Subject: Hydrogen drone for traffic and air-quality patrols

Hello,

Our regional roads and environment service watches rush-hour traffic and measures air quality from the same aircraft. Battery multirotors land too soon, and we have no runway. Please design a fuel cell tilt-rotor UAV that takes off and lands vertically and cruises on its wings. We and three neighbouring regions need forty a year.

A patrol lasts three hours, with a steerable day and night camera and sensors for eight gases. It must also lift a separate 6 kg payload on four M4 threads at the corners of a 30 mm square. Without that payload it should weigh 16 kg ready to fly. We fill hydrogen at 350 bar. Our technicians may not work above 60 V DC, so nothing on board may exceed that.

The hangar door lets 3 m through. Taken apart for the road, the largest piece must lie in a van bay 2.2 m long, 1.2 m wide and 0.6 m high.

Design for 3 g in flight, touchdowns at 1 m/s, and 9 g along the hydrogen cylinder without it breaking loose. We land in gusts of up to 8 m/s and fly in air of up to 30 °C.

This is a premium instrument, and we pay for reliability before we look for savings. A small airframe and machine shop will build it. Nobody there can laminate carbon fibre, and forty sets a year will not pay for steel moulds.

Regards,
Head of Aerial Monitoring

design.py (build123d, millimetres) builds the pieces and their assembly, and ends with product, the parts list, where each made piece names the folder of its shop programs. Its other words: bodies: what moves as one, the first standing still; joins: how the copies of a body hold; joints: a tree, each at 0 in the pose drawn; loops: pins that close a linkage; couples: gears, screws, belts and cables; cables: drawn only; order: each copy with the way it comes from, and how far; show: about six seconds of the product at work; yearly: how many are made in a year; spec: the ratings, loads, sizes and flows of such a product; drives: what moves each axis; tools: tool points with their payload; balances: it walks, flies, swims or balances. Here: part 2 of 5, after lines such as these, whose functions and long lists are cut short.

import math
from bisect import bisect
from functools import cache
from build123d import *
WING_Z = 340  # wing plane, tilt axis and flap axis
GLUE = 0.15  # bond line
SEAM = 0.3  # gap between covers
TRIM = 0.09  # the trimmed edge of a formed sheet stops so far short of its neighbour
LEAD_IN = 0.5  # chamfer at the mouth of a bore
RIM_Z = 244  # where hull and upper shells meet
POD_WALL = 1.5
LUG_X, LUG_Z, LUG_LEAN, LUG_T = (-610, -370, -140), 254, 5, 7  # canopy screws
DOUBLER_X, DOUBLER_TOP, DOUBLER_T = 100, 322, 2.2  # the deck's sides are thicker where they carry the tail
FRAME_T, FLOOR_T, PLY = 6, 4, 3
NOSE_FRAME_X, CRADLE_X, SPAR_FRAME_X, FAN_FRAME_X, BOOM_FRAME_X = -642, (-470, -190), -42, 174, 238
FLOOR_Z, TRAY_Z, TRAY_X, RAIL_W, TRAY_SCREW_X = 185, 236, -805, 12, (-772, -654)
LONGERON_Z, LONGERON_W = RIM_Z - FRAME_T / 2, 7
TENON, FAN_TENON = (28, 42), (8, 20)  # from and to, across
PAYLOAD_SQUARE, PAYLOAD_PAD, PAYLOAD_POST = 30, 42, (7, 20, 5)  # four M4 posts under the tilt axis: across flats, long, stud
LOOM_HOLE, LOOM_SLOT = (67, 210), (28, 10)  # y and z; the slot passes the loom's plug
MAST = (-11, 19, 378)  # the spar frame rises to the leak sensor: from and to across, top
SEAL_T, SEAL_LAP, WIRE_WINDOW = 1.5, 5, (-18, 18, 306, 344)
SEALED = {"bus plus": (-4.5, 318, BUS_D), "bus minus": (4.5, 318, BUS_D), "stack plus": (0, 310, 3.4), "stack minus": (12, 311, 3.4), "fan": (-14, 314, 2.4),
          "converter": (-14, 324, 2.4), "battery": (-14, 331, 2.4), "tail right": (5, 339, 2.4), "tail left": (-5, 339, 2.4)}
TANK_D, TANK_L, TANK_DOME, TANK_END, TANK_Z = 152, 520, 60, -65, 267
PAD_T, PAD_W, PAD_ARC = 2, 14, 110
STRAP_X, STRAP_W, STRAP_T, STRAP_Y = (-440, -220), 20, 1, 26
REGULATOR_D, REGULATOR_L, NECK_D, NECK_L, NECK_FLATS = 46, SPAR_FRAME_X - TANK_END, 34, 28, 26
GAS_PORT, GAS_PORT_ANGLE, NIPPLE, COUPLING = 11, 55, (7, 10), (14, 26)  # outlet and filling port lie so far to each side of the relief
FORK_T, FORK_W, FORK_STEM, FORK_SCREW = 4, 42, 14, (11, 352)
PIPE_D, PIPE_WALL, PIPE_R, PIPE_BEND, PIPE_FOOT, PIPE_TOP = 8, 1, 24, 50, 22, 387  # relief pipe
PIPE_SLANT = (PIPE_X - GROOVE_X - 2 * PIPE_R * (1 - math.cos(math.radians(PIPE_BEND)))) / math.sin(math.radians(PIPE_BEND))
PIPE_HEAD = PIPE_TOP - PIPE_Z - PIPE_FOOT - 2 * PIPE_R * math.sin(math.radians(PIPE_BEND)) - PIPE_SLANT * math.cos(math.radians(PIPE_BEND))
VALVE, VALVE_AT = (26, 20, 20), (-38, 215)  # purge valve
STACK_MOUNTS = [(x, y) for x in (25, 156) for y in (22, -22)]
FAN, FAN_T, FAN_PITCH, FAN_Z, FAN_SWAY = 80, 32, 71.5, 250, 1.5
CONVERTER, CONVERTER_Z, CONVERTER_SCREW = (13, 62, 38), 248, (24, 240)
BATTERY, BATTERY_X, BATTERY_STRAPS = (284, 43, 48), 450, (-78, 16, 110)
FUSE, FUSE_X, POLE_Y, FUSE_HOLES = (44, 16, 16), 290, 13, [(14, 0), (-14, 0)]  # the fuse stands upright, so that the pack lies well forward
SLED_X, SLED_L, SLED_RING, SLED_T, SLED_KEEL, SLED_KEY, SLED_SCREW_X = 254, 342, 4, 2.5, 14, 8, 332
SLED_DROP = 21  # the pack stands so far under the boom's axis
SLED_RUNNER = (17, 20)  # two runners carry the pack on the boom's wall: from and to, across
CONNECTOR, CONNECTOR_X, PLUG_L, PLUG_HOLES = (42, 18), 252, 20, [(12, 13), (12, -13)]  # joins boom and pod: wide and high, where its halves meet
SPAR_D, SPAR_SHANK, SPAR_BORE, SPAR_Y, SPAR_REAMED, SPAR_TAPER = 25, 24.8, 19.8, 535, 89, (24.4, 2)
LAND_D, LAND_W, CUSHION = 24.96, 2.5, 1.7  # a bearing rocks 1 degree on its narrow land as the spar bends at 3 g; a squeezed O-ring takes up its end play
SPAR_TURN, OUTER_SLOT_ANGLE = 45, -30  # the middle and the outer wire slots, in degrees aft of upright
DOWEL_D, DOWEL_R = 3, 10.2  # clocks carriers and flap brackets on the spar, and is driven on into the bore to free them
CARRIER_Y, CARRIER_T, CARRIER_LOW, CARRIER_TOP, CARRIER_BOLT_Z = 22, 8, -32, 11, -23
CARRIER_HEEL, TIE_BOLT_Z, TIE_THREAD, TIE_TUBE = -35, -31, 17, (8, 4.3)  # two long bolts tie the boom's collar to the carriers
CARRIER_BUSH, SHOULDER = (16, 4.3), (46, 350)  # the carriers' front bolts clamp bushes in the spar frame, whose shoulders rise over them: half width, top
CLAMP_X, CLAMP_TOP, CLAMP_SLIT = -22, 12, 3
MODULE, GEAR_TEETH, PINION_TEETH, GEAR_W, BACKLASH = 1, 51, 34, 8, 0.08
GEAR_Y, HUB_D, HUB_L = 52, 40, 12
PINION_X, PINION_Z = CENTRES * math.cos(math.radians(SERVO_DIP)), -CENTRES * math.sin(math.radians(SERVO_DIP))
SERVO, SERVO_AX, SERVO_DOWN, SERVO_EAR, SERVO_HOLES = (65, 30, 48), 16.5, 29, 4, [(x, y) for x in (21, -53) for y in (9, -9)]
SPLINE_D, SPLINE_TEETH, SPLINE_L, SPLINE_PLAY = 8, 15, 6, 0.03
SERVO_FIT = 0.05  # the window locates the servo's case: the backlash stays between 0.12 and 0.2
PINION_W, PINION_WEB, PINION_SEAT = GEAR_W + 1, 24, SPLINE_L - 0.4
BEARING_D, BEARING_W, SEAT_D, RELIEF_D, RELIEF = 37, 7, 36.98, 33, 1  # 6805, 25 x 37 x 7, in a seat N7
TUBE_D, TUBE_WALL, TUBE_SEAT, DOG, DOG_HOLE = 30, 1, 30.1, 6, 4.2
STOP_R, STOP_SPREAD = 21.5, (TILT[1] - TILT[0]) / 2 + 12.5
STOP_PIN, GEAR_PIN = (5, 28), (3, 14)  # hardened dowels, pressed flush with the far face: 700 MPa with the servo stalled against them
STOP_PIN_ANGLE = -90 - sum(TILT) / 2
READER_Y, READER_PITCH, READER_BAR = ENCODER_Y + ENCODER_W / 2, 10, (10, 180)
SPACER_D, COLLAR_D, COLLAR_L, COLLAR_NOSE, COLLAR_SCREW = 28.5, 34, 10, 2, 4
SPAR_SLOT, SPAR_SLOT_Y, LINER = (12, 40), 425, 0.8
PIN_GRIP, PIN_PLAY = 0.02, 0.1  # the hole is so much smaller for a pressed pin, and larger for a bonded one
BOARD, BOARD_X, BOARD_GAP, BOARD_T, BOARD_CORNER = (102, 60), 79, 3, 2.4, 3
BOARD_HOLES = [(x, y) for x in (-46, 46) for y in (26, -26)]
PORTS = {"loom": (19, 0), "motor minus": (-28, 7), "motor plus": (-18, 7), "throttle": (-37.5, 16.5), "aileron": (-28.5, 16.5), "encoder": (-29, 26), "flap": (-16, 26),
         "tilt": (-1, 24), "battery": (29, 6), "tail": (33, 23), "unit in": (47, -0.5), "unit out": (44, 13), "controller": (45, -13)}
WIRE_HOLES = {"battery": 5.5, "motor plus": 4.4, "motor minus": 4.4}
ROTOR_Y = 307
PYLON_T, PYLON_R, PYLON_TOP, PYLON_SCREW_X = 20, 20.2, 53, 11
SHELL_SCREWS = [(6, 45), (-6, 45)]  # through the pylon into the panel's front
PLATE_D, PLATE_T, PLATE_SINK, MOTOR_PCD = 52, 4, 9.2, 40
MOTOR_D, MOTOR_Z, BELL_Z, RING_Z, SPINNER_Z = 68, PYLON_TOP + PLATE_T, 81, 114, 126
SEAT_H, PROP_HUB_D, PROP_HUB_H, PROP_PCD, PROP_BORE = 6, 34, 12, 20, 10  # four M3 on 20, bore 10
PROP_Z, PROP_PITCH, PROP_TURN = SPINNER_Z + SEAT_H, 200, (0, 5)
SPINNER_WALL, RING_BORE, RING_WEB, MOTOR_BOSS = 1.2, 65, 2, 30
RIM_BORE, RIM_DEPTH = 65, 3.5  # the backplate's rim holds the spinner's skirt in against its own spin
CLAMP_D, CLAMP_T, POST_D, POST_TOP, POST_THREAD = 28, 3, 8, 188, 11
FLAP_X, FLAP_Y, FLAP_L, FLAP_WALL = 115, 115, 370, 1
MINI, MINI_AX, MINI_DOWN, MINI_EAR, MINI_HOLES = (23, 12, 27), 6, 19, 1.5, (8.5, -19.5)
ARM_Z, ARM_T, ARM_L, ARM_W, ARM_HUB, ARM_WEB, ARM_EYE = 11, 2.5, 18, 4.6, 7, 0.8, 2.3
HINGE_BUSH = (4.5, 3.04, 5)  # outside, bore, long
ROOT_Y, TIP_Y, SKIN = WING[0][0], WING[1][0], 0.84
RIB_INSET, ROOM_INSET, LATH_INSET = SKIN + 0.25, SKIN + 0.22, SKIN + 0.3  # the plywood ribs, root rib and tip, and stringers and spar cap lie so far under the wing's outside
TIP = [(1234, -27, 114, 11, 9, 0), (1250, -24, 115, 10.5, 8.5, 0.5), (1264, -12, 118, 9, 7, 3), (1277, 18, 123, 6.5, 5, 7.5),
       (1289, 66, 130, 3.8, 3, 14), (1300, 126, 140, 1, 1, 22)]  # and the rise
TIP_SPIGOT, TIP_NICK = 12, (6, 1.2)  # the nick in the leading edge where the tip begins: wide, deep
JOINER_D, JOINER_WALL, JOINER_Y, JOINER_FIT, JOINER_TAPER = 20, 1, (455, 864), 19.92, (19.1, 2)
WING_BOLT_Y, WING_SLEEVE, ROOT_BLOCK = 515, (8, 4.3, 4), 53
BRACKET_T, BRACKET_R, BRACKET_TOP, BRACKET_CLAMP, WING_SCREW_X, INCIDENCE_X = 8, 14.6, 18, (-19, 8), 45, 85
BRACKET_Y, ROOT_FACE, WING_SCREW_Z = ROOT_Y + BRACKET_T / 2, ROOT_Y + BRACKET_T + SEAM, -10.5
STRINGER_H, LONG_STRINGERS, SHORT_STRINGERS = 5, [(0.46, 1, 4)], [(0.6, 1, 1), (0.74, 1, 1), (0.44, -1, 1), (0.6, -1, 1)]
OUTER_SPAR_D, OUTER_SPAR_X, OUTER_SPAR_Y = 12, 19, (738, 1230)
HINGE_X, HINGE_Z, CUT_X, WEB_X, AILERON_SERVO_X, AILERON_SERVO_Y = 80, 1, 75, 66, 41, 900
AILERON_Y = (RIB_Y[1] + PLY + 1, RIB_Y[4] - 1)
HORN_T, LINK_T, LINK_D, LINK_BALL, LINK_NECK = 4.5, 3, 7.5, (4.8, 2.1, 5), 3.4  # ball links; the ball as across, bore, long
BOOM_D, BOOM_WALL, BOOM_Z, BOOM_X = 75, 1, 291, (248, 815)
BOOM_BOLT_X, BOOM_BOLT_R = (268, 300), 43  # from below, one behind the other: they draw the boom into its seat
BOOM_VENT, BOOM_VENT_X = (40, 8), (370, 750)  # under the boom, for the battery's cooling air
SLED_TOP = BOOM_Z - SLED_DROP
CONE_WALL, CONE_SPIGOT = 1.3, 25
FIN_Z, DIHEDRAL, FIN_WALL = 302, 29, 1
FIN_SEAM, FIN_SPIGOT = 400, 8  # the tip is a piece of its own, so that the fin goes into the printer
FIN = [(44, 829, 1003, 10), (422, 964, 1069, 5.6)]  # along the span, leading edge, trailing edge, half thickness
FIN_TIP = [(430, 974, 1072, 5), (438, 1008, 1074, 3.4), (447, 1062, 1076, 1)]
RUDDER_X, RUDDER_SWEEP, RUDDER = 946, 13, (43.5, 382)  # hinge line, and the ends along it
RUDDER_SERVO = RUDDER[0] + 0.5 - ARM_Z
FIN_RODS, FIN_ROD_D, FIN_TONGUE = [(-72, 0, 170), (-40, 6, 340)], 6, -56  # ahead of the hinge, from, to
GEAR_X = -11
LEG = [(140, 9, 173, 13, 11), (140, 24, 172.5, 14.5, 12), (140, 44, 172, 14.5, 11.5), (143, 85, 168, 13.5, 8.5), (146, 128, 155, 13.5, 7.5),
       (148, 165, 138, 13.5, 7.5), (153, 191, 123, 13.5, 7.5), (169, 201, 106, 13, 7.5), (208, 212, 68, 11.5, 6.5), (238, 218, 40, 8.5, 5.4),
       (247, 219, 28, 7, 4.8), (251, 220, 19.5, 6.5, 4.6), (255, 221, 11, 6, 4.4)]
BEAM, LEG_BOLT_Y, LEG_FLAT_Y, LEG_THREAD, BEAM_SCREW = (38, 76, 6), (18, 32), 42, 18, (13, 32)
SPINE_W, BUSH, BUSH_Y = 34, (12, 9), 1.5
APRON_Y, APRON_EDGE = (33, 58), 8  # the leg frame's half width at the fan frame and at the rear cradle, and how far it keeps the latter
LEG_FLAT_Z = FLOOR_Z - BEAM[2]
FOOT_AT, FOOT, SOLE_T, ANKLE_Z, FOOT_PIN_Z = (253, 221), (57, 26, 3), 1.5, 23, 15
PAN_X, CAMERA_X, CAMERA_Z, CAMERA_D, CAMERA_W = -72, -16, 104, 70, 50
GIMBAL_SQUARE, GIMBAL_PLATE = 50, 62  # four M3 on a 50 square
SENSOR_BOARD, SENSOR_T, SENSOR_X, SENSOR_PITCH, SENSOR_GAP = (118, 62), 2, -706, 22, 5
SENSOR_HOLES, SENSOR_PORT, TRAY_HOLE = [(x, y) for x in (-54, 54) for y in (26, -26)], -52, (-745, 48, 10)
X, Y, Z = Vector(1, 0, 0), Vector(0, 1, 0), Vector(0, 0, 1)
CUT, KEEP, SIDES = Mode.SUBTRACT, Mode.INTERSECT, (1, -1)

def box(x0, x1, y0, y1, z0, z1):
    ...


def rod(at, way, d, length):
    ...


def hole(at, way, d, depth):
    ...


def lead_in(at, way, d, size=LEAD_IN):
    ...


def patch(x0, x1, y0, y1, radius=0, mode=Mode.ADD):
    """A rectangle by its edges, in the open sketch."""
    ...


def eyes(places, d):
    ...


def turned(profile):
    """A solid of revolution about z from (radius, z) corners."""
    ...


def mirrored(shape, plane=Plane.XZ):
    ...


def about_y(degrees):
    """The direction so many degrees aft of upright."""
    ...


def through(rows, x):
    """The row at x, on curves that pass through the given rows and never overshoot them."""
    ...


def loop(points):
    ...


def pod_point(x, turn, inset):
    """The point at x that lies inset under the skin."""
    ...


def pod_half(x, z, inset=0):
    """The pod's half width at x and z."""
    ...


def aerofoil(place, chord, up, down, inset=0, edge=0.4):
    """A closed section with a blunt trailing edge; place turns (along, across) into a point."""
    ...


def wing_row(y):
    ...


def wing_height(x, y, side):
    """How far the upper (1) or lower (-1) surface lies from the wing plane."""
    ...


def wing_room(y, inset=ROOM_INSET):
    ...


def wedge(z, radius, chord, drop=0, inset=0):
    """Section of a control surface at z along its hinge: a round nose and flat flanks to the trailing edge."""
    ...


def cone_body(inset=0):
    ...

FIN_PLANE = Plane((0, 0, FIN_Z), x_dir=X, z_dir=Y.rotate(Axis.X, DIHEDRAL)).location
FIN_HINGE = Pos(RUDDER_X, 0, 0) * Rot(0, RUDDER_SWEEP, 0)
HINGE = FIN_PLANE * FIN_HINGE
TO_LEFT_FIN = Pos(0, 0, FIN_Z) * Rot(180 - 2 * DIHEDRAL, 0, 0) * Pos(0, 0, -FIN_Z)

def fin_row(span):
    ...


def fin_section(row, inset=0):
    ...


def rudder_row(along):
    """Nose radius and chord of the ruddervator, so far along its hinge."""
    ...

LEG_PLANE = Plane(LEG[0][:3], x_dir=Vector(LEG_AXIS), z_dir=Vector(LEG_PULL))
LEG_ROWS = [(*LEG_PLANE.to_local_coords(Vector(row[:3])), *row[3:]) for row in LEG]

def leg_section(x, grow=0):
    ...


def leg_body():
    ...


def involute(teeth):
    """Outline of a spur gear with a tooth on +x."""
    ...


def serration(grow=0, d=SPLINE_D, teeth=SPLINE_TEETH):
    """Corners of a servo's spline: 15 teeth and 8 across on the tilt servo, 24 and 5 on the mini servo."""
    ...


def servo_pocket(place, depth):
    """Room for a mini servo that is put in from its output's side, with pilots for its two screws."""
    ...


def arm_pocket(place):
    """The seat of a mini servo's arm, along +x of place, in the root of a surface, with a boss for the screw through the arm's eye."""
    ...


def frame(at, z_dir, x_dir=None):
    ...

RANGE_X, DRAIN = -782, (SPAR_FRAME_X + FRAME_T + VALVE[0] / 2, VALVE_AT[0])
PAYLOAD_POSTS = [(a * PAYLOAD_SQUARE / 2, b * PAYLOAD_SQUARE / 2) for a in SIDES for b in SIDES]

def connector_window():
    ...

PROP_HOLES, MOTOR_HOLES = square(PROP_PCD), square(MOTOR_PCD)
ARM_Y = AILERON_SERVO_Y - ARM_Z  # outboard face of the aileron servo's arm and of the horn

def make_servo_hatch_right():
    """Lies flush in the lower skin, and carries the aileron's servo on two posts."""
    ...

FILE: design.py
def make_servo_hatch_left():
    return mirrored(make_servo_hatch_right())


@cache
def make_wing_tip_right():
    def section(row, inset=0):
        y, nose, tail, up, down, rise = row
        return aerofoil(lambda a, b: (nose + a, y, rise + b), tail - nose, up, down, inset, 0.4 + rise / 25)
    with BuildPart() as tip:
        add(Solid.make_loft([section(through(TIP, y)) for y in range(TIP_Y, TIP[-1][0] + 1, 6)]))
        add(Solid.extrude(Face(wing_room(TIP_Y)), -Y * TIP_SPIGOT))
        room = Solid.make_loft([wing_room(TIP_Y, 2.4).moved(Pos(0, y, 0)) for y in (-TIP_SPIGOT - 1, 16)], True)
        add(room - box(OUTER_SPAR_X - 8, OUTER_SPAR_X + 8, 0, TIP_Y, -20, 20), mode=CUT)
        hole((OUTER_SPAR_X, TIP_Y - TIP_SPIGOT, HINGE_Z), Y, OUTER_SPAR_D + 0.2, TIP_SPIGOT + 1)
        hole((TIP[0][1] + TIP_NICK[1] - TIP_NICK[0] / 2 + 0.3, TIP_Y + TIP_NICK[0] / 2 + 0.5, -10), Z, TIP_NICK[0], 20)
    return tip.part


def make_wing_tip_left():
    return mirrored(make_wing_tip_right())


@cache
def make_aileron_right():
    """z runs along its hinge, y down."""
    def section(y, inset=0):
        radius = (wing_height(HINGE_X, y, 1) + wing_height(HINGE_X, y, -1)) / 2 - 0.2
        return wedge(y - AILERON_Y[0], radius, wing_row(y)[2] - HINGE_X - 2, HINGE_Z, inset)
    length, horn = AILERON_Y[1] - AILERON_Y[0], ARM_Y - HORN_T - AILERON_Y[0]
    with BuildPart() as aileron:
        add(Solid.make_loft([section(y) for y in AILERON_Y], True))
        add(Solid.make_loft([section(AILERON_Y[0] + 3, 1), section(AILERON_Y[1] - 3, 1)], True), mode=CUT)
        with BuildSketch(Plane.XY.offset(horn)):  # horn under the wing
            Polygon((1, 4), (18, 4), (3, ARM_L + 1), (-2, ARM_L), align=None)
            with Locations((0, ARM_L)):
                Circle(3.8)
            eyes([(0, ARM_L)], ARM_EYE)
        extrude(amount=HORN_T)
        for z, way in ((0, Z), (length, -Z)):
            add(rod((0, 0, z), way, 8, 12))
            add(box(-1, 1, -5, 5, z, z + 12 * way.Z))
            hole((0, 0, z), way, 3.5, 13)
            hole((0, 0, z), way, HINGE_BUSH[0] + PIN_PLAY, HINGE_BUSH[2])
            hole((9, 0, z), way, 4.5, 4)  # lets the powder out
    return aileron.part


def make_aileron_left():
    return mirrored(make_aileron_right())


# ---------------------------------------------------------------- tail

# In the boom's underside, from its mouth: bolt holes, the notch that keys and stops the battery sled, and the vents
BOOM_HOLES = [*((x - BOOM_X[0], 5.2) for x in BOOM_BOLT_X), (SLED_SCREW_X - BOOM_X[0], 3.4)]
BOOM_SLOTS = [(0, 2 * (SLED_X - BOOM_X[0]) + SLED_KEY, SLED_KEY + 0.3), *((x - BOOM_X[0], *BOOM_VENT) for x in BOOM_VENT_X)]


def make_boom():
    with BuildPart() as boom:
        with BuildSketch(Plane.YZ):
            Circle(BOOM_D / 2)
            Circle(BOOM_D / 2 - BOOM_WALL, mode=CUT)
        extrude(amount=BOOM_X[1] - BOOM_X[0])
        for x, d in BOOM_HOLES:
            hole((x, 0, 0), -Z, d, BOOM_D)
        with BuildSketch():
            for x, length, wide in BOOM_SLOTS:
                with Locations((x, 0)):
                    SlotOverall(length, wide)
        extrude(amount=-BOOM_D, mode=CUT)
    return boom.part


TAIL_SERVO = HINGE * Pos(0, 0, RUDDER_SERVO)
FIN_SCREW = HINGE * frame((FIN_TONGUE, 7, 24), Y, X)  # from below, through the root fairing into the fin's tongue
FIN_SCREWS = [FIN_SCREW, TO_LEFT_FIN * HINGE * frame((FIN_TONGUE, -7, 24), -Y, X)]


def make_tail_cone():
    root = FIN[0][0] - SEAM
    with BuildPart() as cone:
        add(cone_body())
        add(rod((BOOM_X[1] - CONE_SPIGOT, 0, BOOM_Z), X, BOOM_D - 2 * BOOM_WALL - 0.3, CONE_SPIGOT + 3))
        fairing = FIN_PLANE * Solid.make_loft([fin_section((20, 822, 1008, 14)), fin_section((root, FIN[0][1] - 3, FIN[0][2] + 4, FIN[0][3] + 2.5))], True)
        fairing -= HINGE * box(-10, 100, -30, 30, RUDDER[0] - 2, 100)
        add([fairing, TO_LEFT_FIN * fairing])
        room = cone_body(CONE_WALL) & box(BOOM_X[1] + 4, 1100, -50, 50, 200, 400)
        core = HINGE * box(FIN_RODS[0][0] - 7, 14, -8, 8, -2, 60)  # carries rods and servos
        add(room - core - TO_LEFT_FIN * core, mode=CUT)
        hole((BOOM_X[1] - CONE_SPIGOT, 0, BOOM_Z), X, BOOM_D - 5.5, CONE_SPIGOT + 6)
        for turn, screw in zip((Location(), TO_LEFT_FIN), FIN_SCREWS):
            servo_pocket(turn * TAIL_SERVO, 20)
            add(turn * TAIL_SERVO * box(-16, -8, -10, 10, -MINI_DOWN - 1, -MINI_DOWN + 6), mode=CUT)  # the lead's way
            add(turn * HINGE * rod((ARM_L, 0, RUDDER[0]), -Z, 5, 100), mode=CUT)  # a driver reaches the screw in the servo's arm from below
            add([turn * HINGE * rod((x, 0, start), Z, FIN_ROD_D + 0.2, 60) for x, start, _ in FIN_RODS], mode=CUT)
            add(turn * HINGE * box(FIN_TONGUE - 6.2, FIN_TONGUE + 6.2, -4.2, 4.2, 17, 60), mode=CUT)
            add([screw * rod((0, 0, -4), Z, 3.2, 5), screw * rod((0, 0, 0), Z, 6.2, 30)], mode=CUT)
    return cone.part


def fin_between(spans, inset=0):
    return Solid.make_loft([fin_section(fin_row(span), inset) for span in spans], True)


def make_fin():
    """Drawn in its own plane; right and left are the same piece."""
    nose = [rudder_row(along)[0] + 0.6 for along in RUDDER]

    def cove(grow):
        ends = (RUDDER[0] - 20, RUDDER[1] + 1 + grow)
        sections = [Wire.make_polygon([(-r - grow, -20, z), (90, -20, z), (90, 20, z), (-r - grow, 20, z)]) for r, z in zip(nose, ends)]
        return FIN_HINGE * Solid.make_loft(sections, True)

    with BuildPart() as fin:
        add(fin_between((FIN[0][0], FIN_SEAM)))
        webs = [FIN_HINGE * (box(x - 0.6, x + 0.6, -20, 20, 0, end + 3) + rod((x, 0, 0), Z, FIN_ROD_D + 2.4, end + 3)) for x, _, end in FIN_RODS]
        add(fin_between((FIN[0][0] + 3, FIN_SEAM + 1), FIN_WALL) - cove(FIN_WALL) - webs - FIN_HINGE * rod((0, 0, RUDDER[1]), Z, 14, 16), mode=CUT)
        add(cove(0), mode=CUT)
        add(FIN_HINGE * box(FIN_TONGUE - 6, FIN_TONGUE + 6, -4, 4, 18, 34.5))
        add([FIN_HINGE * rod((x, 0, 0), Z, FIN_ROD_D + 0.2, end) for x, _, end in FIN_RODS], mode=CUT)
        add([FIN_HINGE * rod((x, 0, 10), Z, 5, 40) for x in (-92, -22)], mode=CUT)  # let the powder out
        add([FIN_HINGE * rod((0, 0, RUDDER[1]), Z, 3 + PIN_PLAY, 10), FIN_PLANE.inverse() * FIN_SCREW * rod((0, 0, 0), -Z, 2.3, 14)], mode=CUT)
    return fin.part


def make_fin_tip():
    def room(span):
        _, nose, tail, half = fin_row(span)
        return Wire.make_ellipse(0.3 * (tail - nose), half - 2.6, Plane.XY.offset(span).shift_origin((nose + 0.38 * (tail - nose), 0, span)))
    with BuildPart() as tip:
        add(Solid.make_loft([fin_section(row) for row in (fin_row(FIN_SEAM), FIN[1], *FIN_TIP)], True))
        _, nose, _, half = fin_row(FIN_SEAM)
        spigot = fin_section((FIN_SEAM, nose, fin_row(FIN_SEAM - FIN_SPIGOT)[2], half), FIN_WALL + 0.15)
        extrude(Face(spigot), FIN_SPIGOT, dir=-Z)
        add(Solid.make_loft([room(FIN_SEAM - FIN_SPIGOT - 1), room(FIN[1][0])], True), mode=CUT)
    return tip.part


def make_ruddervator():
    def section(along, inset=0):
        return wedge(along - RUDDER[0], *rudder_row(along), 0, inset)
    length = RUDDER[1] - RUDDER[0]
    with BuildPart() as rudder:
        add(Solid.make_loft([section(along) for along in RUDDER], True))
        add(Solid.make_loft([section(RUDDER[0] + 6, 0.9), section(RUDDER[1] - 12, 0.9)], True), mode=CUT)
        arm_pocket(Location())
        hole((0, 0, 0), Z, 4.5, 7)  # lets the powder out
        hole((0, 0, length), -Z, 3.5, 13)
        hole((0, 0, length), -Z, HINGE_BUSH[0] + PIN_PLAY, HINGE_BUSH[2])
    return rudder.part


# ---------------------------------------------------------------- legs

IN_LEG = LEG_PLANE.location.inverse()
FOOT_PIN = (LEG[-1][0] - 2, LEG[-1][1] - 0.5, FOOT_PIN_Z)


@cache
def make_leg_a():
    """Right rear and left front."""
    with BuildPart() as leg:
        add(leg_body())
        add(IN_LEG * box(LEG[0][0] - 30, LEG[0][0] + 30, -20, LEG_FLAT_Y, LEG_FLAT_Z, 220), mode=CUT)
        add([IN_LEG * rod((LEG[0][0], y, LEG_FLAT_Z), -Z, 5, LEG_THREAD) for y in LEG_BOLT_Y], mode=CUT)
        add(IN_LEG * rod(Vector(FOOT_PIN) - Y * 10, Y, 2 - PIN_GRIP, 20), mode=CUT)
    return leg.part


def make_leg_b():
    return mirrored(make_leg_a())


@cache
def make_foot_a():
    to_foot = Pos(-FOOT_AT[0], -FOOT_AT[1], 0)
    with BuildPart() as foot:
        with BuildSketch(Plane.XY.offset(SOLE_T)):
            Ellipse(FOOT[0] / 2, FOOT[1] / 2)
        extrude(amount=FOOT[2])
        for x, z, length, width in ((0, SOLE_T + FOOT[2], 34, 19), (-1, 14, 27, 17), (-3.5, ANKLE_Z, 22, 15)):
            with BuildSketch(Plane.XY.offset(z)):
                with Locations((x, -0.5)):
                    Ellipse(length / 2, width / 2)
        loft()
        socket = Solid.make_loft([leg_section(LEG_ROWS[-3][0], 0.8), leg_section(LEG_ROWS[-1][0], 0.3)], True)
        add([to_foot * LEG_PLANE.location * socket, to_foot * rod(Vector(FOOT_PIN) - Y * 12, Y, 2.2, 24)], mode=CUT)
    return foot.part


def make_foot_b():
    return mirrored(make_foot_a())


def make_sole():
    with BuildPart() as sole:
        with BuildSketch():
            Ellipse(FOOT[0] / 2, FOOT[1] / 2)
        extrude(amount=SOLE_T)
    return sole.part


# ---------------------------------------------------------------- frames and floors, all

def frame_outline(x, gap=GLUE + 0.05):
    """What fits the pod between x and the frame's other face, as (y, z)."""
    at = x if x < -300 else x + FRAME_T
    return Face(loop([(p.Y, p.Z, 0) for p in (pod_point(at, math.radians(90 + 15 * k), POD_WALL + gap) for k in range(24))]))


def longeron_notches(x):
    edge = pod_half(x if x < -300 else x + FRAME_T, LONGERON_Z, POD_WALL) - LONGERON_W - 0.6
    for s in SIDES:
        patch(s * edge, s * 120, LONGERON_Z - 0.1, LONGERON_Z + FRAME_T + 0.1, mode=CUT)


def mortises(tenon, low):
    for s in SIDES:
        patch(s * (tenon[0] - 0.1), s * (tenon[1] + 0.1), low - 0.17, FLOOR_Z + FLOOR_T + 0.17, mode=CUT)


def make_nose_frame():
    with BuildPart() as plate:
        with BuildSketch():
            add(frame_outline(NOSE_FRAME_X))
            longeron_notches(NOSE_FRAME_X)
            patch(-52, 52, 186, 226, 16, CUT)
            patch(-40, 40, 252, 300, 20, CUT)
        extrude(amount=FRAME_T, dir=Z)
    return plate.part


def cradle(x, low):
    with BuildPart() as plate:
        with BuildSketch():
            add(frame_outline(x))
            patch(-120, 120, LONGERON_Z, 450, mode=CUT)
            eyes([(0, TANK_Z)], TANK_D + 2 * PAD_T)
            for s in SIDES:
                with Locations((s * LOOM_HOLE[0], LOOM_HOLE[1])):
                    SlotOverall(*LOOM_SLOT, rotation=s * math.degrees(math.atan2(LOOM_HOLE[0], TANK_Z - LOOM_HOLE[1])), mode=CUT)
            mortises(TENON, low)
        extrude(amount=FRAME_T, dir=Z)
    return plate.part


def make_front_cradle():
    return cradle(CRADLE_X[0], FLOOR_Z)


def make_rear_cradle():
    return cradle(CRADLE_X[1], LEG_FLAT_Z)


CARRIER_BOLTS = [(s * (CARRIER_Y + CARRIER_T / 2), WING_Z + CARRIER_BOLT_Z) for s in SIDES]
TIE_BOLTS = [(y, WING_Z + TIE_BOLT_Z) for y, _ in CARRIER_BOLTS]
VALVE_SCREWS = [(VALVE_AT[0], VALVE_AT[1] + s * 6) for s in SIDES]
FAN_SCREWS = [(a * FAN_PITCH / 2, FAN_Z + b * FAN_PITCH / 2) for a in SIDES for b in SIDES]
OUTLET = Z.rotate(Axis.X, -GAS_PORT_ANGLE)
HOSE_HOLE = Vector(SPAR_FRAME_X + FRAME_T, 0, TANK_Z) + OUTLET * (REGULATOR_D / 2 + COUPLING[1] + 18)


def make_spar_frame():
    with BuildPart() as plate:
        with BuildSketch():
            add(frame_outline(SPAR_FRAME_X))
            patch(-120, 120, WING_Z - 8, 450, mode=CUT)
            patch(*MAST[:2], WING_Z - 20, MAST[2], 3)
            patch(-SHOULDER[0], SHOULDER[0], WING_Z - 20, SHOULDER[1], 8)
            patch(-120, 120, 100, FLOOR_Z + FLOOR_T, mode=CUT)
            for s in SIDES:
                patch(s * (TENON[0] + 10), s * (TENON[1] + 6), FLOOR_Z, FLOOR_Z + FLOOR_T + 1)
            longeron_notches(SPAR_FRAME_X)
            patch(-22, 60, 200, 232, 12, CUT)
            eyes([(0, TANK_Z)], NECK_D + 3)
            eyes([(HOSE_HOLE.Y, HOSE_HOLE.Z)], 12)
            eyes(CARRIER_BOLTS, CARRIER_BUSH[0] + 0.2)
            eyes([FORK_SCREW], 4.5)
            eyes(VALVE_SCREWS, 4.4)
        extrude(amount=FRAME_T, dir=Z)
    return plate.part


def make_fan_frame():
    with BuildPart() as plate:
        with BuildSketch():
            add(frame_outline(FAN_FRAME_X))
            patch(-120, 120, RIM_Z, DOUBLER_TOP + 12, mode=CUT)
            add(frame_outline(FAN_FRAME_X, DOUBLER_T + GLUE))
            longeron_notches(FAN_FRAME_X)
            mortises(FAN_TENON, LEG_FLAT_Z)
            half = FAN / 2 + FAN_SWAY
            patch(-half, half, FAN_Z - half, FAN_Z + half, 4, CUT)
            eyes(TIE_BOLTS, TIE_TUBE[0] + 0.2)
            patch(*WIRE_WINDOW, 6, CUT)
        extrude(amount=FRAME_T, dir=Z)
    return plate.part


def make_fan_seal():
    """Shuts the fan frame round the fan and round each wire, so that no exhaust returns to the stack. Its holes stretch over the wires' contacts."""
    half = FAN / 2 + SEAL_LAP
    with BuildPart() as seal:
        with BuildSketch():
            patch(-half, half, FAN_Z - half, FAN_Z + half, 8)
            patch(WIRE_WINDOW[0] - 3.5, WIRE_WINDOW[1] + 3.5, FAN_Z, WIRE_WINDOW[3] + SEAL_LAP, 8)
            patch(-FAN / 2, FAN / 2, FAN_Z - FAN / 2, FAN_Z + FAN / 2, 4, CUT)
            for y, z, d in SEALED.values():
                eyes([(y, z)], d + 0.2)
        extrude(amount=SEAL_T)
    return seal.part


def make_neck_fork():
    """Drops over the regulator's two flats behind the spar frame: the cylinder can then neither slide nor turn."""
    y, z = FORK_SCREW
    with BuildPart() as fork:
        with BuildSketch():
            patch(-FORK_W / 2, FORK_W / 2, TANK_Z - NECK_D / 2, TANK_Z + NECK_D / 2 + 12, 3.5)
            patch(y - FORK_STEM / 2, y + FORK_STEM / 2, TANK_Z, z + FORK_STEM, 5)
            patch(-NECK_FLATS / 2 - 0.15, NECK_FLATS / 2 + 0.15, TANK_Z - NECK_D, TANK_Z + NECK_D / 2 + 2, 6, CUT)
            eyes([FORK_SCREW], 4)
        extrude(amount=FORK_T)
    return fork.part


def make_relief_pipe():
    """Leads the thermal relief out through the groove behind the canopy, and comes out with the cylinder."""
    with BuildPart() as pipe:
        with BuildLine(Plane.XZ):
            run = Line((0, 0), (0, PIPE_FOOT))
            for turn, length in ((PIPE_BEND, PIPE_SLANT), (-PIPE_BEND, PIPE_HEAD)):
                bend = JernArc(run @ 1, run % 1, PIPE_R, turn)
                run = Line(bend @ 1, bend @ 1 + (bend % 1) * length)
        with BuildSketch():
            Circle(PIPE_D / 2)
            Circle(PIPE_D / 2 - PIPE_WALL, mode=CUT)
        sweep()
    return pipe.part


def make_boom_frame():
    with BuildPart() as plate:
        with BuildSketch():
            add(frame_outline(BOOM_FRAME_X, TRIM / 2))
            connector_window()
            patch(-15, 15, 333, 356, 8, CUT)
            patch(-23, 23, 209, 227, 8.5, CUT)
            eyes(TIE_BOLTS, 4.5)
            eyes([(s * CONVERTER_SCREW[0], CONVERTER_SCREW[1]) for s in SIDES], 4.4)
        extrude(amount=FRAME_T, dir=Z)
    return plate.part


def rail(x0, x1, zs, less=0, count=8):
    """Points along the hull's inside, where a level sheet between the heights zs meets it."""
    return [(x, min(pod_half(x, z, POD_WALL + GLUE + 0.05) for z in zs) - less) for x in (x0 + (x1 - x0) * k / count for k in range(count + 1))]


def strip(a, b):
    return Face(Wire([Edge.make_spline(a), Edge.make_line(a[-1], b[-1]), Edge.make_spline(b[::-1]), Edge.make_line(b[0], a[0])]))


def floor_outline(x0, x1, z, thick, less=0):
    edge = rail(x0, x1, (z, z + thick), less)
    return strip([(x, -y) for x, y in edge], edge)


def tenons(x, length, tenon=TENON):
    for s in SIDES:
        patch(x, x + length, s * tenon[0], s * tenon[1])


def make_longeron():
    ends = (NOSE_FRAME_X, BOOM_FRAME_X - GLUE, (LONGERON_Z, LONGERON_Z + FRAME_T))
    with BuildPart() as longeron:
        with BuildSketch():
            add(strip(rail(*ends, LONGERON_W, 20), rail(*ends, 0, 20)))
        extrude(amount=FRAME_T, dir=Z)
    return longeron.part


RAIL_ENDS = (TRAY_X, NOSE_FRAME_X, (TRAY_Z - FRAME_T, TRAY_Z))
RAIL_SCREWS = [(x, round(pod_half(x, TRAY_Z - FRAME_T, POD_WALL) - RAIL_W / 2 - 0.4, 1)) for x in TRAY_SCREW_X]
TRAY_SCREWS = [(x, s * y) for s in SIDES for x, y in RAIL_SCREWS]


def make_tray_rail():
    with BuildPart() as ledge:
        with BuildSketch():
            add(strip(rail(*RAIL_ENDS, RAIL_W), rail(*RAIL_ENDS)))
            eyes(RAIL_SCREWS, 3.4)
        extrude(amount=FRAME_T, dir=Z)
    return ledge.part


def make_nose_tray():
    """Lifts out with the avionics and the air sensors."""
    with BuildPart() as tray:
        with BuildSketch():
            add(floor_outline(TRAY_X, NOSE_FRAME_X - 0.5, TRAY_Z, PLY, 0.5))
            eyes(TRAY_SCREWS, 3.4)
            eyes([(SENSOR_X + x, y) for x, y in SENSOR_HOLES], 3.4)
            eyes([(TRAY_HOLE[0], s * TRAY_HOLE[1]) for s in SIDES], TRAY_HOLE[2])
        extrude(amount=PLY, dir=Z)
    return tray.part


def make_tank_floor():
    x0, x1 = CRADLE_X[0] + FRAME_T, CRADLE_X[1]
    with BuildPart() as floor:
        with BuildSketch():
            add(floor_outline(x0, x1, FLOOR_Z, FLOOR_T))
            tenons(x0, -FRAME_T)
            tenons(x1, FRAME_T / 2 - 0.1)
            for x in STRAP_X:
                for s in SIDES:
                    patch(x - STRAP_W / 2 - 1, x + STRAP_W / 2 + 1, s * STRAP_Y, s * (STRAP_Y + 14), 1, CUT)
            patch(STRAP_X[0] + 26, STRAP_X[1] - 26, -34, 34, 20, CUT)
        extrude(amount=FLOOR_T, dir=Z)
    return floor.part


BEAM_X = [GEAR_X + s * LEG[0][0] for s in SIDES]
LEG_BOLTS = [(x, s * y) for x in BEAM_X for s in SIDES for y in LEG_BOLT_Y]
BEAM_SCREWS = [(x + s * BEAM_SCREW[0], -s * BEAM_SCREW[1]) for x in BEAM_X for s in SIDES]
GIMBAL_MOUNTS = [(PAN_X + a * GIMBAL_SQUARE / 2, b * GIMBAL_SQUARE / 2) for a in SIDES for b in SIDES]


def make_keel_floor():
    x0 = CRADLE_X[1] + FRAME_T
    with BuildPart() as floor:
        with BuildSketch():
            add(floor_outline(x0, FAN_FRAME_X, FLOOR_Z, FLOOR_T))
            tenons(x0, 0.1 - FRAME_T / 2)
            tenons(FAN_FRAME_X, FRAME_T, FAN_TENON)
            for s in SIDES:
                patch(SPAR_FRAME_X - 0.1, SPAR_FRAME_X + FRAME_T + 0.1, s * (TENON[0] + 9.9), s * (TENON[1] + 6.1), mode=CUT)
            eyes(LEG_BOLTS, 9.5)
            eyes(BEAM_SCREWS, 4.5)
            eyes(GIMBAL_MOUNTS + STACK_MOUNTS, 3.4)
            eyes([DRAIN], 8)
            eyes([(PAN_X, 0)], 24)
            patch(40, 96, -40, 40, 14, CUT)
        extrude(amount=FLOOR_T, dir=Z)
    return floor.part

def make_leg_frame():
    """Two beams and a spine. Each beam runs on to the next bulkhead and is tenoned into it, so that a landing does not bend the plywood floor."""
    front = CRADLE_X[1] + FRAME_T
    aprons = [[(BEAM_X[0] + BEAM[0] / 2 - 2, BEAM[1] / 2), (FAN_FRAME_X - GLUE, APRON_Y[0])],
              [(front + GLUE, APRON_Y[1]), (front + APRON_EDGE, APRON_Y[1]), (BEAM_X[1] - BEAM[0] / 2 + 2, BEAM[1] / 2)]]
    with BuildPart() as plate:
        with BuildSketch() as outline:
            patch(*BEAM_X, -SPINE_W / 2, SPINE_W / 2)
            for x in BEAM_X:
                patch(x - BEAM[0] / 2, x + BEAM[0] / 2, -BEAM[1] / 2, BEAM[1] / 2, 2)
            fillet([v for v in outline.vertices() if abs(v.Y) < SPINE_W / 2 + 1], 10)
            RectangleRounded(PAYLOAD_PAD, PAYLOAD_PAD, 5)
            for edge in aprons:
                Polygon(*((x, -y) for x, y in edge), *edge[::-1], align=None)
            tenons(FAN_FRAME_X - GLUE, FRAME_T, FAN_TENON)
            tenons(front + GLUE, -FRAME_T)
            eyes([(x, y) for x, y in STACK_MOUNTS if x > BEAM_X[0]], 9)
            eyes(LEG_BOLTS, 5.5)
            eyes(BEAM_SCREWS + PAYLOAD_POSTS, 4)
            eyes([(PAN_X, BUSH_Y)], BUSH[0] + 0.2)
        extrude(amount=BEAM[2])
    return plate.part


def make_canopy_lug():
    """z points out through the canopy, y up."""
    foot = (LONGERON_Z + FRAME_T - LUG_Z) / math.cos(math.radians(LUG_LEAN)) + 0.1
    lean = math.tan(math.radians(LUG_LEAN))
    face = -POD_WALL - 0.3
    with BuildPart() as lug:
        with BuildSketch(Plane.YZ):
            Polygon((foot - face * lean, face), (foot - (face - LUG_T) * lean, face - LUG_T), (5, face - LUG_T), (6, face - 1.5), (4.5, face), align=None)
        extrude(amount=10, both=True)
        hole((0, 0, 0), -Z, 4, 12)
    return lug.part


def make_tank_pad():
    with BuildPart() as pad:
        with BuildSketch(Plane.XY):
            with Locations((0, -TANK_D / 2 - PAD_T / 2)):
                Rectangle(PAD_W, PAD_T)
        revolve(axis=Axis.X, revolution_arc=PAD_ARC)
    return pad.part


SLED_HOLES = [(CONNECTOR_X + x, y) for x, y in PLUG_HOLES]
FUSE_Y, FUSE_Z = FUSE[2] / 2 - POLE_Y, SLED_TOP + FUSE[0] / 2  # the middle of the fuse's base


def make_battery_sled():
    """Slides into the boom with its plug, the main fuse and the battery, until its key meets the end of the boom's notch. The tail's leads lie in its open rings."""
    floor, wide, radius = -SLED_DROP, BATTERY[1] / 2, BOOM_D / 2 - BOOM_WALL - 0.2
    mouth = BOOM_X[0] + LEAD_IN - SLED_X
    with BuildPart() as sled:
        for x in (0, SLED_L - SLED_RING):
            with BuildSketch(Plane.YZ.offset(x)):
                Circle(radius)
                patch(-wide - 2, wide + 2, floor, 50, mode=CUT)
            extrude(amount=SLED_RING)
        add(box(0, SLED_L, -wide, wide, floor - SLED_T, floor))
        for s in SIDES:
            add(box(0, SLED_L, *(s * y for y in SLED_RUNNER), -50, floor) & rod((0, 0, 0), X, 2 * radius, SLED_L))
        for x in (BATTERY_X - SLED_X + strap for strap in BATTERY_STRAPS):
            add(box(x - STRAP_W / 2 - 1, x + STRAP_W / 2 + 1, -wide, wide, floor - SLED_T - 2 * STRAP_T, floor - SLED_T), mode=CUT)
        add(box(mouth, SLED_SCREW_X - SLED_X + 6, -SLED_KEEL / 2, SLED_KEEL / 2, -50, floor - SLED_T) & rod((mouth, 0, 0), X, 2 * radius, SLED_L))
        key = box(mouth, 0, -SLED_KEY / 2, SLED_KEY / 2, -50, -30) + rod((0, 0, -30), -Z, SLED_KEY, 20)
        add(key & rod((mouth, 0, 0), X, BOOM_D - 0.2, SLED_L))
        fuse = FUSE_X - SLED_X
        add(box(fuse - FUSE[1] / 2, fuse + FUSE[1] / 2, FUSE_Y, FUSE_Y + SLED_T, floor, floor + FUSE[0]))
        for z, _ in FUSE_HOLES:
            hole((fuse, FUSE_Y, FUSE_Z - BOOM_Z + z), Y, 3.4, SLED_T)
        for x, y in SLED_HOLES:
            hole((x - SLED_X, y, floor), -Z, 3.4, SLED_T)
        for x, d in (*((x, 6) for x in BOOM_BOLT_X), (SLED_SCREW_X, 4)):
            hole((x - SLED_X, 0, -radius), Z, d, 11)
    return sled.part


# ---------------------------------------------------------------- tilt drive, all

STOPS = [about_y(-90 + s * STOP_SPREAD) * STOP_R for s in SIDES]
CARRIER_X = (SPAR_FRAME_X + FRAME_T, FAN_FRAME_X)
SERVO_SCREWS = [(PINION_X - x, PINION_Z + y) for x, y in SERVO_HOLES]
SERVO_WINDOW = (PINION_X - SERVO_AX - SERVO_FIT, PINION_X - SERVO_AX + SERVO[0] + SERVO_FIT,
                PINION_Z - SERVO[1] / 2 - SERVO_FIT, PINION_Z + SERVO[1] / 2 + SERVO_FIT, 3.2)
CARRIER_WINDOW = (102, 150, CARRIER_LOW + 6, -3, 8)
BOARD_SCREW_X = sorted({BOARD_X + x for x, _ in BOARD_HOLES})
READER_X = BOARD_SCREW_X[0]
READER_SCREWS = [(0, s * READER_Y + a * READER_PITCH / 2) for s in SIDES for a in SIDES]
READER_HOLES = [*((y, 3.1) for y, _ in CARRIER_BOLTS), *((y, 2.2) for _, y in READER_SCREWS)]


def make_carrier_side():
    """Holds the spar by a dowel and a slit clamp, and a tilt servo. x aft and y up from the spar."""
    front, rear = CARRIER_X
    with BuildPart() as side:
        with BuildSketch() as outline:
            Polygon((front, CARRIER_LOW), (138, CARRIER_LOW), (150, CARRIER_HEEL), (rear, CARRIER_HEEL), (rear, -12), (140, CARRIER_TOP), (20, CARRIER_TOP), (3, 28), (-15.5, 28),
                    (-15.5, CLAMP_TOP), (CLAMP_X - 6, CLAMP_TOP), (CLAMP_X - 6, -7), (front, -14), align=None)
            fillet([v for v in outline.vertices() if front < v.X < rear], 3.5)
            Circle(SPAR_D / 2, mode=CUT)
            patch(front, 0, -CLAMP_SLIT / 2, CLAMP_SLIT / 2, mode=CUT)
            patch(*SERVO_WINDOW, CUT)
            patch(*CARRIER_WINDOW, CUT)
            eyes(SERVO_SCREWS, 4)
            eyes([(p.X, p.Z) for p in STOPS], STOP_PIN[0] - PIN_GRIP)
        extrude(amount=CARRIER_T)
        middle = CARRIER_T / 2
        hole((CLAMP_X, CLAMP_TOP, middle), -Y, 4.5, CLAMP_TOP)
        hole((CLAMP_X, 0, middle), -Y, 4, 13)
        hole((front, CARRIER_BOLT_Z, middle), X, 4, 13.4)
        hole((rear, TIE_BOLT_Z, middle), -X, 4, TIE_THREAD + 1.4)
        hole((0, 0, middle), Y.rotate(Axis.Z, -SPAR_TURN), DOWEL_D - PIN_GRIP, SPAR_D)
        lead_in((0, 0, 0), Z, SPAR_D)
        lead_in((0, 0, CARRIER_T), -Z, SPAR_D)
        for x in BOARD_SCREW_X:
            hole((x, CARRIER_TOP, middle), -Y, 3, 9)
    return side.part


def make_reader_bar():
    """Lies across both carriers under the power board's front screws, and holds the tilt encoders' readers."""
    with BuildPart() as bar:
        with BuildSketch():
            RectangleRounded(*READER_BAR, 3)
            for y, d in READER_HOLES:
                eyes([(0, y)], d)
        extrude(amount=BOARD_GAP)
    return bar.part


def round_spar(degrees):
    """In the spar's own axes, the direction that lies so many degrees aft of upright."""
    return Z.rotate(Axis.X, degrees - SPAR_TURN)


def spar_profile():
    """Radius and place along the spar: the carriers' seat, a land for each bearing with the shank relieved between, and a taper at each end."""
    half = [(SPAR_D / 2, GEAR_Y - 2), (SPAR_SHANK / 2, GEAR_Y - 1)]
    for y in (GEAR_Y + BEARING_W / 2, OUTER_BEARING_Y + BEARING_W / 2):
        half += [(SPAR_SHANK / 2, y - LAND_W), (LAND_D / 2, y - LAND_W / 2), (LAND_D / 2, y + LAND_W / 2), (SPAR_SHANK / 2, y + LAND_W)]
    half += [(SPAR_SHANK / 2, SPAR_Y - SPAR_TAPER[1]), (SPAR_TAPER[0] / 2, SPAR_Y)]
    return [(r, -y) for r, y in half[::-1]] + half


SPAR_DOWELS = [(s * y, angle) for s in SIDES for y, angle in ((CARRIER_Y + CARRIER_T / 2, SPAR_TURN), (BRACKET_Y, 0))]
SPAR_SLOTS = [(0, SPAR_TURN), *((s * SPAR_SLOT_Y, OUTER_SLOT_ANGLE) for s in SIDES)]


def make_centre_spar():
    """Along x; the middle slot faces +z. Its ends are reamed for the wing joiners."""
    with BuildPart() as spar:
        add(Rot(0, 90, 0) * turned([(SPAR_BORE / 2, -SPAR_Y), *spar_profile(), (SPAR_BORE / 2, SPAR_Y)]))
        for y, angle in SPAR_SLOTS:
            with BuildSketch(Plane((y, 0, 0), x_dir=X, z_dir=round_spar(angle))):
                SlotOverall(*SPAR_SLOT[::-1])
            extrude(amount=SPAR_D, mode=CUT)
        for y, angle in SPAR_DOWELS:
            hole((y, 0, 0), round_spar(angle), DOWEL_D + PIN_GRIP, SPAR_D)
        for s in SIDES:
            hole(X * s * WING_BOLT_Y - round_spar(0) * SPAR_D, round_spar(0), 4.3, 2 * SPAR_D)
            hole((s * SPAR_Y, 0, 0), -X * s, JOINER_D, SPAR_REAMED)
            lead_in((s * SPAR_Y, 0, 0), -X * s, JOINER_D)
    return spar.part


def make_slot_liner():
    """Keeps the wires off the edges of a slot in the spar."""
    with BuildPart() as liner:
        for grow, outside, inside in ((-0.2, SPAR_D + 1, SPAR_BORE), (3, SPAR_D + 2, SPAR_D + 0.1)):
            with BuildSketch(mode=Mode.PRIVATE) as rim:
                SlotOverall(SPAR_SLOT[1] + grow, SPAR_SLOT[0] + grow)
                SlotOverall(SPAR_SLOT[1] - 2 * LINER - 0.2, SPAR_SLOT[0] - 2 * LINER - 0.2, mode=CUT)
            add(Solid.extrude(rim.sketch.face(), Z * SPAR_D) & (rod((-30, 0, 0), X, outside, 60) - rod((-30, 0, 0), X, inside, 60)))
    return liner.part


SPACER_L, TUBE_Y = GEAR_Y - CARRIER_Y - CARRIER_T, GEAR_Y + BEARING_W + RELIEF
OUTER_BEARING_Y = ROTOR_Y + PYLON_T / 2 - BEARING_W
TUBE_L = OUTER_BEARING_Y - RELIEF - TUBE_Y
COLLAR_Y = OUTER_BEARING_Y + BEARING_W + CUSHION + COLLAR_L  # the nacelle slides 74 outboard from here to free its servo
GEAR_DOG_ANGLE = STOP_PIN_ANGLE + 180
SLIDE, SHANK_SLIDE = SPAR_D / 2 + 0.05, SPAR_SHANK / 2 + 0.025  # radius of what slides on the spar's seat, and on its shank


def make_spar_spacer():
    with BuildPart() as spacer:
        add(turned([(SLIDE + 0.3, 0), (SPACER_D / 2, 0), (SPACER_D / 2, SPACER_L), (SLIDE + 0.3, SPACER_L), (SLIDE, SPACER_L - 0.3), (SLIDE, 0.3)]))
    return spacer.part


def make_spar_collar():
    with BuildPart() as collar:
        add(turned([(SHANK_SLIDE, 0), (COLLAR_D / 2, 0), (COLLAR_D / 2, COLLAR_L - COLLAR_NOSE), (SPACER_D / 2, COLLAR_L - COLLAR_NOSE), (SPACER_D / 2, COLLAR_L),
                    (SHANK_SLIDE + 0.3, COLLAR_L), (SHANK_SLIDE, COLLAR_L - 0.3)]))
        hole((0, 0, COLLAR_SCREW), X, 4, COLLAR_D)
    return collar.part


def bearing_seat(length):
    """Bore of gear and pylon from the bearing's side: its seat, a relief, and the bonded seat of the tube."""
    step = BEARING_W + RELIEF
    return [(SEAT_D / 2 + 0.3, 0), (SEAT_D / 2, 0.3), (SEAT_D / 2, BEARING_W), (RELIEF_D / 2, BEARING_W), (RELIEF_D / 2, step),
            (TUBE_SEAT / 2, step), (TUBE_SEAT / 2, length - 0.3), (TUBE_SEAT / 2 + 0.3, length)]


def make_tilt_gear():
    with BuildPart() as gear:
        extrude(involute(GEAR_TEETH), GEAR_W, Z)
        add(rod((0, 0, GEAR_W), Z, HUB_D, HUB_L))
        add(turned([(0, 0), *bearing_seat(GEAR_W + HUB_L), (0, GEAR_W + HUB_L)]), mode=CUT)
        hole((STOP_R, 0, 0), Z, GEAR_PIN[0] - PIN_GRIP, GEAR_W)
        hole((0, 0, TUBE_Y - GEAR_Y + DOG), -X, 4, HUB_D)
    return gear.part


PINION_Y = CARRIER_Y + CARRIER_T + SERVO[2] - SERVO_DOWN + 2 + 0.5  # clears the servo's collar


def make_tilt_pinion():
    with BuildPart() as pinion:
        extrude(involute(PINION_TEETH), PINION_W, Z)
        with BuildSketch():
            Polygon(*serration(SPLINE_PLAY), align=None)
        extrude(amount=PINION_W, mode=CUT)
        hole((0, 0, PINION_SEAT), Z, PINION_WEB, GEAR_W)
    return pinion.part


def make_tilt_tube():
    """Along z, its +x down in hover; either of the first two holes takes the gear's screw, by the side."""
    with BuildPart() as tube:
        add(rod((0, 0, 0), Z, TUBE_D, TUBE_L))
        hole((0, 0, 0), Z, TUBE_D - 2 * TUBE_WALL, TUBE_L)
        for s in SIDES:
            hole((0, 0, DOG), X.rotate(Axis.Z, s * STOP_PIN_ANGLE), DOG_HOLE, TUBE_D)
        hole((0, 0, TUBE_L - DOG), X, DOG_HOLE, TUBE_D)
    return tube.part


PYLON_WINDOW = (4 - PYLON_R, PYLON_R - 4, PYLON_R + 2, SHELL_SCREWS[0][1] - 6, 6)
PYLON_DOG_Z = PYLON_T - BEARING_W - RELIEF - DOG


def make_pylon():
    """Carries the motor on the tilt tube; the outer bearing lies in its top face."""
    with BuildPart() as pylon:
        with BuildSketch():
            Circle(PYLON_R)
            patch(-PYLON_R, PYLON_R, 0, PYLON_TOP)
            patch(*PYLON_WINDOW, CUT)
        extrude(amount=PYLON_T)
        add(turned([(r, PYLON_T - z) for r, z in [(0, 0), *bearing_seat(PYLON_T), (0, PYLON_T)]]), mode=CUT)
        hole((0, 0, PYLON_DOG_Z), -Y, 4, PYLON_R + 1)
        for s in SIDES:
            hole((s * PYLON_SCREW_X, PYLON_TOP, PYLON_T / 2), -Y, 4, 11.4)
        for y, z in SHELL_SCREWS:
            hole((-PYLON_R, z, PYLON_T / 2 + y), X, 3.4, 2 * PYLON_R)
    return pylon.part


def make_motor_plate():
    with BuildPart() as plate:
        with BuildSketch():
            Circle(PLATE_D / 2)
            eyes([(0, 0)], 10)
            eyes(MOTOR_HOLES, 4.5)
        extrude(amount=PLATE_T)
        with Locations(*[(s * PYLON_SCREW_X, 0, PLATE_T) for s in SIDES]):
            CounterSinkHole(2.25, PLATE_SINK / 2, counter_sink_angle=90)
    return plate.part


RING_H = SPINNER_Z - RING_Z
CUP_H, BOSS_BORE = RING_H - RIM_DEPTH - RING_WEB, MOTOR_BOSS + 0.4


def make_backplate():
    """The bright ring: it sits on the motor's boss and seats propeller and spinner."""
    with BuildPart() as ring:
        add(turned([(RING_BORE / 2, 0), (MOTOR_D / 2, 0), (MOTOR_D / 2, RING_H), (RIM_BORE / 2, RING_H), (RIM_BORE / 2, RING_H - RIM_DEPTH),
                    (PROP_HUB_D / 2, RING_H - RIM_DEPTH), (PROP_HUB_D / 2, RING_H + SEAT_H), (PROP_BORE / 2, RING_H + SEAT_H),
                    (PROP_BORE / 2, RING_H), (BOSS_BORE / 2, RING_H), (BOSS_BORE / 2, CUP_H), (RING_BORE / 2, CUP_H)]))
        for x, y in PROP_HOLES:
            hole((x, y, 0), Z, 3.4, 30)
    return ring.part


POST_H = POST_TOP - PROP_Z - PROP_HUB_H


def make_propeller_clamp():
    with BuildPart() as clamp:
        add(turned([(0, 0), (CLAMP_D / 2, 0), (CLAMP_D / 2, CLAMP_T), (POST_D / 2, CLAMP_T), (POST_D / 2, POST_H - 0.5), (POST_D / 2 - 0.5, POST_H), (0, POST_H)]))
        for x, y in PROP_HOLES:
            hole((x, y, 0), Z, 3.4, CLAMP_T)
        hole((0, 0, POST_H), -Z, 3, POST_THREAD)
    return clamp.part


def circuit_board(size, thick, holes, wires=()):
    with BuildPart() as board:
        with BuildSketch():
            RectangleRounded(*size, BOARD_CORNER)
            eyes(holes, 3.2)
            for name in wires:
                eyes({(PORTS[name][0], s * PORTS[name][1]) for s in SIDES}, WIRE_HOLES[name])
        extrude(amount=thick)
    return board.part


def make_power_board():
    return circuit_board(BOARD, BOARD_T, BOARD_HOLES, WIRE_HOLES)


def make_sensor_board():
    return circuit_board(SENSOR_BOARD, SENSOR_T, SENSOR_HOLES)


# ---------------------------------------------------------------- inside the outer wings, all

BRACKET_ARM, INCIDENCE_SLOT = 5, (6, 4.05)  # the arm's half height; the slot that the wing's pin enters


def make_flap_bracket():
    """Flat, as (x, z): dowelled and clamped to the spar inside the wing's root. It carries the flap's outer pin, and sets the wing's incidence."""
    x, lug = BRACKET_CLAMP
    with BuildPart() as bracket:
        with BuildSketch() as outline:
            Polygon((x - 5, -lug), (-13, -lug), (-7, -BRACKET_R), (7, -BRACKET_R), (18, -BRACKET_ARM), (INCIDENCE_X + 8, -BRACKET_ARM), (FLAP_X + 4, -3.8), (FLAP_X + 4, 3.8),
                    (INCIDENCE_X + 8, BRACKET_ARM), (19, BRACKET_ARM), (5, BRACKET_TOP), (-5, BRACKET_TOP), (-14, lug), (x - 5, lug), align=None)
            fillet(outline.vertices(), 3.2)
            Circle(SHANK_SLIDE, mode=CUT)
            patch(x - 6, 0, -CLAMP_SLIT / 2, CLAMP_SLIT / 2, mode=CUT)
            eyes([(FLAP_X, 0)], 4 - PIN_GRIP)
            with Locations((INCIDENCE_X, 0)):
                SlotOverall(*INCIDENCE_SLOT, mode=CUT)
        extrude(amount=BRACKET_T)
        middle = BRACKET_T / 2
        hole((x, 0, middle), Y, 3.4, lug)
        hole((x, 0, middle), -Y, 3, lug)
        hole((0, 0, middle), Y, DOWEL_D - PIN_GRIP, BRACKET_TOP)
        hole((WING_SCREW_X, -BRACKET_ARM, middle), Y, 3, 2 * BRACKET_ARM)
        lead_in((0, 0, 0), Z, 2 * SHANK_SLIDE)
        lead_in((0, 0, BRACKET_T), -Z, 2 * SHANK_SLIDE)
    return bracket.part


def stringer_point(share, side, y):
    """The middle of a stringer's section at y."""
    _, nose, tail, _, _ = wing_row(y)
    x = nose + share * (tail - nose)
    return Vector(x, y, side * (wing_height(x + PLY / 2, y, side) - LATH_INSET - STRINGER_H / 2))


def stringer_notches(y, k):
    """As x0, x1, z0, z1, in rib k at y."""
    middles = [(stringer_point(share, side, y + PLY / 2), side) for share, side, last in LONG_STRINGERS + SHORT_STRINGERS if k <= last]
    return [(p.X - PLY / 2 - GLUE, p.X + PLY / 2 + GLUE, p.Z - side * (STRINGER_H / 2 + 0.1), side * 30) for p, side in middles]
